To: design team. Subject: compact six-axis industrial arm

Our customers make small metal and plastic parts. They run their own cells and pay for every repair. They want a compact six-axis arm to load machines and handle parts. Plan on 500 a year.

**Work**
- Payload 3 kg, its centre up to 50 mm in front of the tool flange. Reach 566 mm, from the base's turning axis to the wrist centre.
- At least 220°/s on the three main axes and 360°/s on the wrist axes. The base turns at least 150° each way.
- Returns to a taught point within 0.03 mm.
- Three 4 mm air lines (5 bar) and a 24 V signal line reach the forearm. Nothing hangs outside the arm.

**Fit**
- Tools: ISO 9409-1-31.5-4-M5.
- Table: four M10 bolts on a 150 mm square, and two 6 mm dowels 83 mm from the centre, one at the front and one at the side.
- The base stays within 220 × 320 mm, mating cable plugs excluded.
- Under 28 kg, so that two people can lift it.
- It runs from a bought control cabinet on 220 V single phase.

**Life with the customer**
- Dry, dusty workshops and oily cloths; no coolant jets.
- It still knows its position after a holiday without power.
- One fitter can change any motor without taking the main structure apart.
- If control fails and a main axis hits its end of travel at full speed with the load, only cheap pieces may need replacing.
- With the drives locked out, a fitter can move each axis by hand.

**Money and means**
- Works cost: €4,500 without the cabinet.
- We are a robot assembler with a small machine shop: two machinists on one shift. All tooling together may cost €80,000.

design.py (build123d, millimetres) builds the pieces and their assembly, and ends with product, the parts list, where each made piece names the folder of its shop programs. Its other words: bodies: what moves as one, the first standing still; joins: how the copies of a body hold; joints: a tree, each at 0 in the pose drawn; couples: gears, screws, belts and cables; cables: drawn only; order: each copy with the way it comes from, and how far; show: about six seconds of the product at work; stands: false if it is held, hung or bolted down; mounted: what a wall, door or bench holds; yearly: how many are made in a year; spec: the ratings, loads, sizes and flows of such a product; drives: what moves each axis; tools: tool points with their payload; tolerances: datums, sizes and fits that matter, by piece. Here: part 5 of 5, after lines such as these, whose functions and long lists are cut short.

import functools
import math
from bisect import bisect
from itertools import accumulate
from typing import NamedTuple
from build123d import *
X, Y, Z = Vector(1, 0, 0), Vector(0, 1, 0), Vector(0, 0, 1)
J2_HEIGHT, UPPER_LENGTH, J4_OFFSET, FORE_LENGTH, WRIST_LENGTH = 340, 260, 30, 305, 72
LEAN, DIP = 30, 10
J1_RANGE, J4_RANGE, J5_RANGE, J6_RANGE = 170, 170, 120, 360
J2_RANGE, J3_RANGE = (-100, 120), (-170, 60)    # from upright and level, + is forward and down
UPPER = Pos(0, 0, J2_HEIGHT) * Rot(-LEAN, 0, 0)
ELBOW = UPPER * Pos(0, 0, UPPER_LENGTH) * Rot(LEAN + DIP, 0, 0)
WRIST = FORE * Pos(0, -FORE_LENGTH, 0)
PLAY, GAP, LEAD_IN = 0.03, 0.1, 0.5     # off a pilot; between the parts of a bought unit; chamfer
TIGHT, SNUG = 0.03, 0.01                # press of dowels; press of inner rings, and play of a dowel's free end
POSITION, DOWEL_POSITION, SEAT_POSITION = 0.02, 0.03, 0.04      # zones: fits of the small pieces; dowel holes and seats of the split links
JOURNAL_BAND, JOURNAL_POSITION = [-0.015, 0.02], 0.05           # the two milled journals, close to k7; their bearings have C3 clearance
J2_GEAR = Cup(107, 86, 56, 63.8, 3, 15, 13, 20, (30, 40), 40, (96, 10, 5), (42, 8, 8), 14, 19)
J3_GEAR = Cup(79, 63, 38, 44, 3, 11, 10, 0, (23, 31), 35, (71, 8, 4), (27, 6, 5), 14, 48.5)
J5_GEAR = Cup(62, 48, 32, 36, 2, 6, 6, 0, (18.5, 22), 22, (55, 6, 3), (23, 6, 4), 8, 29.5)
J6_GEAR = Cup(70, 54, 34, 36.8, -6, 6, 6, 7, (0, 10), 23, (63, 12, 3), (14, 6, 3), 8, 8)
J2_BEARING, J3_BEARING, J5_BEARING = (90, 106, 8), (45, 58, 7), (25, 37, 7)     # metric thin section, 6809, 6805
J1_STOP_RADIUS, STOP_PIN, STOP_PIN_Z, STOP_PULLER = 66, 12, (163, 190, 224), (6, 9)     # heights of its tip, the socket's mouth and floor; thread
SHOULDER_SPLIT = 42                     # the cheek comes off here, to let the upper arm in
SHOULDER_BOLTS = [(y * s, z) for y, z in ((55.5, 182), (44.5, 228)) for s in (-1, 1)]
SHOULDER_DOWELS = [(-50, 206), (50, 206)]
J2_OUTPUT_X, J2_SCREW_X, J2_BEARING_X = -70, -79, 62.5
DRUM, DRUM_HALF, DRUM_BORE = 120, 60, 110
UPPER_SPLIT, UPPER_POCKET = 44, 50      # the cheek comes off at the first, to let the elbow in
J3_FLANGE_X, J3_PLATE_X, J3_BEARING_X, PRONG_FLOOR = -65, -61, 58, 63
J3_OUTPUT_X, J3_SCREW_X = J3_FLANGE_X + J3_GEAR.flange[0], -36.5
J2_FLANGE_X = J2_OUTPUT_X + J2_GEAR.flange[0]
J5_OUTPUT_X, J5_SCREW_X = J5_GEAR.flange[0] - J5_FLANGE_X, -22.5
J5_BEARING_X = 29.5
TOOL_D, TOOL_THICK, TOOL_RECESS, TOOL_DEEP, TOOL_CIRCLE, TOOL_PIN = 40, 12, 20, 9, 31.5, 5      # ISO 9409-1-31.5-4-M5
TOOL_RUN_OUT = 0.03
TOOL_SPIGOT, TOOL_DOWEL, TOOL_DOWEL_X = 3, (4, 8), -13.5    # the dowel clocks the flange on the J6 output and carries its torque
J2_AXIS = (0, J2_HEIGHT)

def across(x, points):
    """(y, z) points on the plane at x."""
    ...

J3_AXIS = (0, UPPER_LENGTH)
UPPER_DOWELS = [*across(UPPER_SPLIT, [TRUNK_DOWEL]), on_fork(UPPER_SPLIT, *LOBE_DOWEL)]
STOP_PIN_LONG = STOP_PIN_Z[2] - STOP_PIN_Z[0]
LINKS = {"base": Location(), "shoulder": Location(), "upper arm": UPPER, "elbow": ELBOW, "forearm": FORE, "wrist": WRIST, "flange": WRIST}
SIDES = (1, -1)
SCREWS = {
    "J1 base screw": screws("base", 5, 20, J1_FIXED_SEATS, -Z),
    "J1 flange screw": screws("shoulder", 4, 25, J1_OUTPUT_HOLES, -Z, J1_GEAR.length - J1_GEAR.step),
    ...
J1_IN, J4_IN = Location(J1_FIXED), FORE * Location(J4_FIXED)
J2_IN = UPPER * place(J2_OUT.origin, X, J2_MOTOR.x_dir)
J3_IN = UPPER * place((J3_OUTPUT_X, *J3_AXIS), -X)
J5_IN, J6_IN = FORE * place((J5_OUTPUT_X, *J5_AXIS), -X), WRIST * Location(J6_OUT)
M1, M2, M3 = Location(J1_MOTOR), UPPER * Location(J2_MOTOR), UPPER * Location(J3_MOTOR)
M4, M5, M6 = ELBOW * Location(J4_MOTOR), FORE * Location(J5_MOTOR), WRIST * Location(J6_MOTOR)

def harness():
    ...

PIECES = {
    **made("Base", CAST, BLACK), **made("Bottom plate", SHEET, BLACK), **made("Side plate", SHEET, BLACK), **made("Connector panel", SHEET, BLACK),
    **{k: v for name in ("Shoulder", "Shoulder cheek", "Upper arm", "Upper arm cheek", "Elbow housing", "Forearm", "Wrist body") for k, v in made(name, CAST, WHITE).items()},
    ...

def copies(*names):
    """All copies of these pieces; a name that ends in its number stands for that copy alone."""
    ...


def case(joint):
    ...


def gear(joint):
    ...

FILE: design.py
ON_BODY = {
    "base": ["Base"],
    "shoulder": ["Shoulder", "Shoulder cheek", "Shoulder dowel", "Shoulder gasket", "Shoulder cover", "J1 flexspline", "J1 cable tube", "J2 flexspline",
                 "J2 bearing outer ring", "J2 wave washer", "Grease plug", "J1 O-ring", "J1 tube tie", "Earth terminal-2", "J2 output O-ring",
                 "Harness bracket-1", "Cable tie-1", "J2 cable guide", "J1 stop pin", "Large stop buffer"],
    "upper arm": ["Upper arm", "Upper arm cheek", "Upper arm dowel", "Upper arm gasket", "Upper arm cover", "J2 stop dog", "Small stop buffer", "J2 circular spline",
                  "J2 motor adapter", "J2 O-ring", *case("J2"), "J2 bearing inner ring", "J3 circular spline", *case("J3"), "Large motor plate-2", "J3 belt",
                  "J3 bearing outer ring", "J3 wave washer", "Harness bracket-2", "Harness bracket-3", "Cable tie-2", "Cable tie-3", "J2 motor O-ring",
                  "J2 harness bracket", "J2 harness tie"],
    "elbow": ["Elbow housing", "Elbow gasket", "Elbow cover", "J3 stop dowel", "J3 flexspline", "J3 bearing inner ring", "J4 circular spline", *case("J4"),
              "Small motor plate-1", "J4 belt", "Clamp ring", "J4 motor tie", "J3 hub liner", "Plug bracket", "Elbow harness tie", "Elbow union tie", "Elbow plug tie",
              "Elbow air union", "Elbow power plug", "Elbow signal plug"],
    "forearm": ["Forearm", "Forearm gasket", "Forearm cover", "J4 flexspline", "J4 cable tube", "Seal ring", "J4 lip seal", "Air outlet", "Signal socket",
                "Wrist stub", "J5 bearing inner ring", "J5 circular spline", *case("J5"), "Small motor plate-2", "J5 belt", "J4 O-ring", "J4 tube tie",
                "J5 input bearing", "Harness bracket-4", "J6 plug tie", "J6 power plug", "J6 encoder plug"],
    "wrist": ["Wrist body", "J5 flexspline", "J5 bearing outer ring", "J5 wave washer", "J6 circular spline", "J6 motor adapter", "J6 O-ring", *case("J6"),
              "J5 pilot bearing", "J6 motor O-ring", "Wrist lead guide", "Wrist grommet"],
    "flange": ["Tool flange", "J6 flexspline", "Tool flange dowel", "J6 output O-ring"],
    "J1 wave": ["J1 wave generator", "J1 hollow pulley"], "J1 rotor": ["J1 rotor", "J1 motor pulley"],
    "J2 rotor": ["J2 rotor", "J2 wave generator"],
    "J3 wave": ["J3 wave generator", "J3 input pulley"], "J3 rotor": ["J3 rotor", "Large pulley"],
    "J4 wave": ["J4 wave generator", "J4 hollow pulley"], "J4 rotor": ["J4 rotor", "J4 motor pulley"],
    "J5 wave": ["J5 wave generator", "J5 input pulley"], "J5 rotor": ["J5 rotor", "Small pulley"],
    "J6 rotor": ["J6 rotor", "J6 wave generator"],
}


def heading(at, way=Z):
    """A direction of a placed frame, in the product's."""
    return [round(c, 5) + 0.0 for c in (at * Pos(way)).position - at.position]


def hinge(name, on, moves, at, way=Z, travel=None):
    return {"name": name, "type": "hinge", "on": on, "moves": moves, "at": list(at.position), "axis": heading(at, way), **({"range": list(travel)} if travel else {})}


def geared(joint, follower, ratio):
    return {"follows": follower, "drive": joint, "ratio": ratio, "between": copies(f"{joint} wave generator", f"{joint} flexspline"), "unit": True}


def belted(joint, driver, driven):
    return {"follows": f"{joint} rotor", "drive": f"{joint} wave", "between": copies(driver, driven), "belt": f"{joint} belt-1"}


def drive(joint, rated, peak, speed):
    return {"joint": joint, "by": copies(f"{joint} stator", f"{joint} rotor"), "rated": rated, "peak": peak, "speed": speed, "brake": True}


def put(names, way=None, travel=150, link="base"):
    names = [names] if isinstance(names, str) else names
    return {"put": names if names[0][0] == "@" else copies(*names), **({"from": heading(LINKS[link], way), "travel": travel} if way else {})}


def group(name, steps, way, travel=150, link="base"):
    """Built aside, then put in as one."""
    return [{"group": name, "steps": steps}, put("@" + name, way, travel, link)]


def screw_in(*names, travel=200):
    steps = {}
    for name in names:
        for copy, at in zip(copies(name), SCREWS[name].places):
            steps.setdefault((name, *heading(at)), []).append(copy)
    return [{"put": these, "from": list(key[1:]), "travel": travel} for key, these in steps.items()]


def tied(*names):
    return {"put": copies(*names), "in_place": "tied"}


def belt_motor(joint, plate_copy, pulley_copy, way, link):
    """A motor with its plate, pulley and belt; its shaft points along way. The belt is hooked over the pulley on the bench and slides onto the reducer's
    as the motor goes in; the plate is then drawn back in its slots with a spring balance, and locked."""
    return [put([*case(joint), f"{joint} rotor"]), put(plate_copy, way, 60, link), *screw_in(f"{joint} motor screw"),
            put(pulley_copy, way, 40, link), *screw_in(f"{joint} motor set screw"), {"put": [f"{joint} belt-1"], "in_place": "wound"}]


def adapter(joint, way, link):
    """A motor adapter with its O-rings; its spigot points along way."""
    return [put(f"{joint} motor adapter"), put(f"{joint} O-ring", way, 20, link), put(f"{joint} motor O-ring", -way, 20, link)]


def covers_on(link):
    return [put(f"{link} {part}-{k + 1}", X * side, 60) for part in ("gasket", "cover") for k, side in enumerate(SIDES)] + screw_in(f"{link} cover screw")


def bearing(joint):
    return [f"{joint} bearing outer ring", f"{joint} bearing inner ring"]


ORDER = [
    put("Base"), put("J1 stop block", Z), *screw_in("Stop block screw"), put("Earth terminal-1", -Z), *screw_in("Earth screw"),
    *group("shoulder", [
        put("Shoulder"), put("Shoulder dowel", X), put("J1 stop pin", -Z), put("Large stop buffer", X), *screw_in("J2 buffer screw"),
        put("J2 output O-ring", X, 20), put("J1 O-ring", -Z),
        *group("J1 reducer", [put(gear("J1")), put("J1 hollow pulley", -Z), *screw_in("J1 input set screw"), put("J1 cable tube", Z)], -Z),
        *screw_in("J1 flange screw")], Z),
    *screw_in("J1 base screw"),
    *group("J1 motor", belt_motor("J1", "Large motor plate-1", "J1 motor pulley", Z, "base"), -Z, 200), *screw_in("J1 plate screw"),
    *group("upper arm", [
        put("Upper arm"), put("Upper arm dowel", X), put("J2 stop dog", -X), *screw_in("Stop dog screw"), put("Small stop buffer", X), *screw_in("J3 buffer screw"),
        put(gear("J2"), X), *group("J2 adapter", adapter("J2", -X, "upper arm"), X), *screw_in("J2 flange screw"),
        put("J2 harness bracket", X), *screw_in("J2 bracket screw"),
        *group("J3 reducer", [put(gear("J3")), put("J3 input pulley", -X), *screw_in("J3 input set screw")], -X), *screw_in("J3 flange screw")], X, 220),
    *screw_in("J2 output screw"),
    *group("elbow", [
        put("Elbow housing"), put("J3 stop dowel", -X),
        *group("forearm", [
            put("Forearm"), put("J4 O-ring", Y, 60, "elbow"),
            *group("J4 reducer", [put(gear("J4")), put("J4 hollow pulley", Y, 60, "elbow"), *screw_in("J4 input set screw"),
                                  put("J4 cable tube", -Y, 100, "elbow")], Y, 100, "elbow"),
            *screw_in("J4 flange screw"),
            *group("J4 seal", [put("Seal ring"), put("J4 lip seal", Y, 20, "elbow")], Y, 100, "elbow"), *screw_in("Seal ring screw"),
            put("Wrist body", -Y, 100, "wrist"),
            *group("J5 reducer", [put(gear("J5")), put("J5 input pulley", -X), *screw_in("J5 input set screw")], -X), *screw_in("J5 flange screw", "J5 output screw"),
            put("Wrist lead guide", X, 60), put("J5 wave washer", X, 40), *group("wrist stub", [put("Wrist stub"), put(bearing("J5"), -X)], X), *screw_in("Stub screw"),
            # The J6 motor's leads are fed out through the guide, plug by plug, as the drive goes in; the slit grommet is then laid round them and pushed home.
            *group("J6 drive", [
                put(gear("J6")), *group("J6 adapter", adapter("J6", -Y, "wrist"), Y, 40, "wrist"), *screw_in("J6 adapter screw"),
                put([*case("J6"), "J6 rotor"], Y, 60, "wrist"), *screw_in("J6 motor screw", "J6 shaft screw, thread lock")], -Y, 120, "wrist"),
            *screw_in("J6 flange screw"), put("Wrist grommet", X, 40), put("J6 output O-ring", -Y, 20, "wrist"),
            *group("tool flange", [put("Tool flange"), put("Tool flange dowel", Y, 20, "wrist")], -Y, 40, "wrist"), *screw_in("Tool flange screw"),
            put(["Air outlet", "Signal socket"], Z, 40, "forearm")], -Y, 100, "elbow"),
        *screw_in("J4 elbow screw")], X, 220),
    put("Clamp ring", X), *screw_in("J3 output screw"),
    *group("J4 motor", belt_motor("J4", "Small motor plate-1", "J4 motor pulley", -Y, "elbow"), Y, 150, "elbow"), *screw_in("J4 plate screw"),
    # The upper arm is closed and its bearings are pressed on before there is any cable in it.
    put(bearing("J3"), X), put("J3 hub liner", X, 40),
    *group("upper arm cheek", [put("Upper arm cheek"), put("J3 wave washer", -X)], X), *screw_in("Upper arm cheek screw"), put(bearing("J2"), X),
    # The arm's harness is drawn up the J1 tube, plug by plug, and tied there. Its long free end slides through the cheek as that goes on.
    put("Earth terminal-2", X), *screw_in("Shoulder earth screw"), tied("J1 tube tie"),
    *group("shoulder cheek", [put("Shoulder cheek"), put("J2 wave washer", -X)], X), *screw_in("Shoulder cheek screw"),
    # It goes on through the empty J2 hub, the trunk and the J3 hub. The J2 motor follows it, and comes out the same way once the guide is off.
    tied("J2 harness tie"),
    *group("J3 motor", belt_motor("J3", "Large motor plate-2", "Large pulley", -X, "upper arm"), -X), *screw_in("J3 plate screw"),
    put([*case("J2"), "J2 rotor"], X), *screw_in("J2 motor screw", "J2 shaft screw, thread lock"), put("Grease plug", -X, 40),
    put(["Harness bracket-1", "Harness bracket-2", "Harness bracket-3"], X), put("J2 cable guide", X, 60), *screw_in("Shoulder bracket screw", "Bracket screw"), tied("Cable tie"),
    # The forearm's harness goes down the J4 tube from the elbow, plug by plug. Its outlets are connected while the J5 motor's window is still open.
    tied("J4 motor tie", "J4 tube tie"),
    *group("elbow plugs", [put("Plug bracket"), *[put(c, -Z, 20, "elbow") for c in copies("Elbow air union")], tied("Elbow harness tie", "Elbow union tie"),
                           put("Elbow power plug", -Z, 20, "elbow"), put("Elbow signal plug", -Z, 20, "elbow"), tied("Elbow plug tie")], Y, 120, "elbow"),
    *screw_in("Plug bracket screw"),
    *group("J5 motor", belt_motor("J5", "Small motor plate-2", "Small pulley", -X, "forearm"), -X), *screw_in("J5 plate screw"),
    *group("J6 plugs", [put("Harness bracket-4"), put("J6 power plug", -X, 20), put("J6 encoder plug", -X, 20), tied("J6 plug tie")], X), *screw_in("Forearm bracket screw"),
    put(["Base power plug", "Base signal plug"], -Z), *[put(c, -Z) for c in copies("Base air union")[::-1]], tied("Base tie"),

    put("Connector panel", Y), *screw_in("Panel screw"), put("Air inlet", Y), put("Brake release button", Y), put("Encoder socket", Y), *screw_in("Socket screw"),
    put(["Connector housing", "Connector insert", "Connector lever", "Connector rivet"], Y), *screw_in("Connector screw"),
    *group("side plate", [put("Side plate"), put("Standoff", X),
                          *group("battery board", [put("Battery board"), put("Cell holder", X)], -X), *screw_in("Board screw")], X),
    *screw_in("Side plate screw"), put("Cell", X), put("Battery cover", X), *screw_in("Battery cover screw"),
    put("Bottom plate", -Z), *screw_in("Bottom plate screw"),
    *covers_on("Shoulder"), *covers_on("Upper arm"), *covers_on("Forearm"),
    put("Elbow gasket", Y, 60, "elbow"), put("Elbow cover", Y, 60, "elbow"), *screw_in("Elbow cover screw"),
]


TIED = {"Base tie-1": ["Base power plug"], "Base tie-2": ["Base signal plug", "Base air union"], "J4 motor tie-1": ["J4 stator"],
        "Elbow union tie-1": ["Elbow air union"], "Elbow plug tie-1": ["Elbow power plug", "Elbow signal plug"], "J6 plug tie-1": ["J6 power plug", "J6 encoder plug"]}


def pose(seconds, *angles):
    return {"move": {f"J{k + 1}": a for k, a in enumerate(angles)}, "seconds": seconds}


def in_line(seat, mouths, into, *fits):
    """A half of a split link. Its joint face and dowel holes are the datums, and its bearing seats are placed from them, so that any two halves line up."""
    holes = [q + into * 2 for q in mouths]
    return {"general": "ISO 2768-mK", "datums": [list(q) for q in (seat, *holes)],
            "features": [*[{"at": list(q), "size": "H7", "position": DOWEL_POSITION} for q in holes], *fits]}


def bored(at, d, zone=SEAT_POSITION):
    return {"at": list(at), "d": d, "size": "H7", "position": zone}


def journal(at, d):
    return {"at": list(at), "d": d + SNUG, "size": JOURNAL_BAND, "position": JOURNAL_POSITION}


SHOULDER_JOINT, UPPER_JOINT = (SHOULDER_SPLIT, SHOULDER_BOLTS[1][0], SHOULDER_BOLTS[1][1] + 4), (UPPER_SPLIT, 0, 2.5 - DRUM / 2)
TOLERANCES = {
    "Shoulder": in_line(SHOULDER_JOINT, across(SHOULDER_SPLIT, SHOULDER_DOWELS), -X, bored((J2_OUTPUT_X + 1, *J2_AXIS), J2_GEAR.hub)),
    "Shoulder cheek": in_line(SHOULDER_JOINT, across(SHOULDER_SPLIT, SHOULDER_DOWELS), X, bored((J2_BEARING_X + 5, *J2_AXIS), J2_BEARING[1])),
    "Upper arm": in_line(UPPER_JOINT, UPPER_DOWELS, -X, bored((J2_FLANGE_X - 5, 0, 0), J2_GEAR.nose), bored((J3_FLANGE_X + 4, *J3_AXIS), J3_GEAR.nose)),
    "Upper arm cheek": in_line(UPPER_JOINT, UPPER_DOWELS, X, bored((J3_BEARING_X + 4, *J3_AXIS), J3_BEARING[1]), journal((J2_BEARING_X + 5, 0, 0), J2_BEARING[0])),
    "Elbow housing": {"general": "ISO 2768-mK", "datums": [[J3_OUTPUT_X, J3_GEAR.hub / 2 - 1, 0], [J3_OUTPUT_X - 1, J3_GEAR.hub / 2, 0]],
                      "features": [bored((J3_OUTPUT_X - 1, 0, 0), J3_GEAR.hub, POSITION), journal((J3_BEARING_X + 3, 0, 0), J3_BEARING[0])]},
    "Wrist body": {"general": "ISO 2768-mK", "datums": [[J5_OUTPUT_X, J5_GEAR.hub / 2 - 1, 0], [J5_OUTPUT_X - 0.5, J5_GEAR.hub / 2, 0]],
                   "features": [bored((J5_OUTPUT_X - 0.5, 0, 0), J5_GEAR.hub, POSITION), bored((J5_BEARING_X + 3, 0, 0), J5_BEARING[1], POSITION)]},
    # ISO 9409-1: pilot h8, recess and pin hole H7. Pilot and recess run true to the spigot within 0.03, and the tool's face to the seat.
    "Tool flange": {"general": "ISO 2768-mK", "datums": [[0, TOOL_D / 2 - 1, 0], [0, (J6_GEAR.centre - PLAY) / 2, -1], [TOOL_DOWEL_X, 0, 2]],
                    "features": [{"at": [0, (J6_GEAR.centre - PLAY) / 2, -1], "size": "h6", "position": POSITION},
                                 {"at": [TOOL_DOWEL_X, 0, 2], "size": "H7", "position": POSITION},
                                 {"at": [0, TOOL_D / 2, TOOL_THICK / 2], "size": "h8", "position": TOOL_RUN_OUT},
                                 bored((0, 0, TOOL_THICK - TOOL_DEEP / 2), TOOL_RECESS, TOOL_RUN_OUT),
                                 bored((TOOL_CIRCLE / 2, 0, TOOL_THICK - 3), TOOL_PIN, TOOL_RUN_OUT),
                                 {"at": [0, TOOL_CIRCLE / 2, TOOL_THICK], "place": TOOL_RUN_OUT / 2}]},
    "J1 stop pin": {"general": "ISO 2768-mK", "datums": [[0, STOP_PIN / 4, STOP_PIN_LONG], [0, (STOP_PIN + TIGHT) / 2, STOP_PIN_LONG - 10]],
                    "features": [{"at": [0, (STOP_PIN + TIGHT) / 2, STOP_PIN_LONG - 10], "size": "js6"}]},
}


product = {
    "name": "Compact six-axis industrial robot arm",
    "yearly": 500,
    "pieces": PIECES,
    "bodies": {name: copies(*pieces, *[n for n, s in SCREWS.items() if s.body == name]) for name, pieces in ON_BODY.items()},
    "joins": [*[[c, "Side plate-1", "press"] for c in copies("Standoff")],
              *[[c, f"{link}-1", "press"] for link in ("Shoulder", "Upper arm") for c in copies(f"{link} dowel")], ["Tool flange dowel-1", "Tool flange-1", "press"],
              ["J1 stop pin-1", "Shoulder-1", "press"], ["J3 stop dowel-1", "Elbow housing-1", "press"],
              ["J3 hub liner-1", "Elbow housing-1", "snap"], ["Wrist grommet-1", "Wrist lead guide-1", "press"],
              *[[f"{joint} bearing inner ring-1", f"{seat}-1", "press"] for joint, seat in (("J2", "Upper arm cheek"), ("J3", "Elbow housing"), ("J5", "Wrist stub"))],
              *[[tie, bar, "linked"] for tie, bar in zip(copies("Cable tie", "J6 plug tie", "J2 harness tie"), copies("Harness bracket", "J2 harness bracket"))],
              *[[tie, "Plug bracket-1", "linked"] for tie in copies("Elbow harness tie", "Elbow union tie", "Elbow plug tie")],
              *[[tie, "Large motor plate-1", "linked"] for tie in copies("Base tie")], *[[f"{joint} tube tie-1", f"{joint} cable tube-1", "tie"] for joint in ("J1", "J4")],
              *[[tie, held, "tie"] for tie, names in TIED.items() for held in copies(*names)],
              ["J4 lip seal-1", "Seal ring-1", "press"],
              ["Cell holder-1", "Battery board-1", "solder"],       # by four pins, which aren't drawn
              *[[c, "Cell holder-1", "snap"] for c in copies("Cell")]],
    "joints": [hinge("J1", "base", "shoulder", J1_IN, Z, (-J1_RANGE, J1_RANGE)),
               hinge("J2", "shoulder", "upper arm", UPPER, X, [a + LEAN for a in J2_RANGE]),
               hinge("J3", "upper arm", "elbow", ELBOW, X, [a - LEAN - DIP for a in J3_RANGE]),
               hinge("J4", "elbow", "forearm", J4_IN, Z, (-J4_RANGE, J4_RANGE)),
               hinge("J5", "forearm", "wrist", WRIST, X, (-J5_RANGE, J5_RANGE)),
               hinge("J6", "wrist", "flange", J6_IN, -Z, (-J6_RANGE, J6_RANGE)),
               hinge("J1 wave", "base", "J1 wave", J1_IN), hinge("J1 rotor", "base", "J1 rotor", M1),
               hinge("J2 rotor", "upper arm", "J2 rotor", J2_IN),
               hinge("J3 wave", "upper arm", "J3 wave", J3_IN, -Z), hinge("J3 rotor", "upper arm", "J3 rotor", M3, -Z),
               hinge("J4 wave", "elbow", "J4 wave", J4_IN), hinge("J4 rotor", "elbow", "J4 rotor", M4),
               hinge("J5 wave", "forearm", "J5 wave", J5_IN, -Z), hinge("J5 rotor", "forearm", "J5 rotor", M5, -Z),
               hinge("J6 rotor", "wrist", "J6 rotor", M6)],
    "couples": [geared("J1", "J1 wave", -50), belted("J1", "J1 motor pulley", "J1 hollow pulley"),
                geared("J2", "J2 rotor", 100),
                geared("J3", "J3 wave", -100), belted("J3", "Large pulley", "J3 input pulley"),
                geared("J4", "J4 wave", -50), belted("J4", "J4 motor pulley", "J4 hollow pulley"),
                geared("J5", "J5 wave", -80), belted("J5", "Small pulley", "J5 input pulley"),
                geared("J6", "J6 rotor", -50)],
    # At these speeds the motors turn at 4000 to 5400 rpm, under their limit of 6000. J4 to J6 have the controller's limits only.
    "drives": [drive("J1", 51, 127, 300), drive("J2", 87, 204, 250), drive("J3", 31, 70, 288),
               drive("J4", 16, 44, 420), drive("J5", 5.4, 16, 400), drive("J6", 5.4, 16, 600)],
    "tools": [{"on": "Tool flange-1", "at": list((WRIST * Pos(0, -WRIST_LENGTH, 0)).position), "payload_kg": 3}],
    # The controller stands in its own cabinet, with six drivers, the 24 V supply and the two-channel stop circuit that cuts the drivers and drops the brakes.
    # It holds the mains fuse, and limits each motor's current to the peak torque of its reducer.
    # Motors and brakes arrive at the large connector (32 of 42 contacts, 10 A each); encoders and the user's lines at the round socket (38 of 41).
    # Motor rails, 220 V three-phase from drivers 1 to 6: J1 and J2 2.8 A (8.4 peak), J3 1.6 A (4.8), J4 to J6 1.1 A (3.3); one orange cable to each stator.
    # Brake rails, 24 V and 0.3 A each from six relay contacts behind the stop circuit: one grey cable to the board, and one back to the pairs in the orange cables.
    # Release rail, 24 V and 2 A: a key switch in the cabinet makes it live only while it locks the drivers out. It reaches the board in the first grey cable,
    # and each of the six buttons on the rear panel (one black lead each) frees one brake for as long as it is held. The arm is supported first.
    # Encoder rail, 5 V and 0.1 A each with the serial line to its driver, and 3.6 V from the board's third grey cable: one green cable to each encoder.
    # The cells' 0 V is the encoders' own; nothing on the board joins it to the brakes' return.
    # The leads of J2 to J6 part at the base's two plugs, those of J5 and J6 again at the elbow's, and those of J6 at two more in the forearm.
    # The user's lines run to the forearm: one grey cable (24 V, 1.5 A) and three air tubes (5 bar).
    # One yellow wire earths the base and one the shoulder; each of the other links is earthed through its motor's flange and the earth core of the orange cable.
    "cables": harness(),
    "order": ORDER,
    "show": [pose(1.2, -60, 60, -30, 0, 50, -180), pose(0.5, -60, 78, -36, 0, 38, -180), pose(0.6, -60, 45, -35, 0, 70, -180),
             pose(1.2, 10, 25, -45, 120, -60, 60), pose(1.1, 70, 60, -30, 0, 50, 200), pose(0.5, 70, 78, -36, 0, 38, 200), pose(1.2, 0, 0, 0, 0, 0, 0)],
    "stands": False,
    "mounted": ["Base-1"],
    "tolerances": TOLERANCES,
    # No IP rating is claimed: the J1 gap is a labyrinth, and the battery cover has two breathers.
    "spec": {"grams": 23000, "volts": 220, "watts": 500, "mates": [["Tool flange-1", f"PCD {TOOL_CIRCLE}"]]},
}
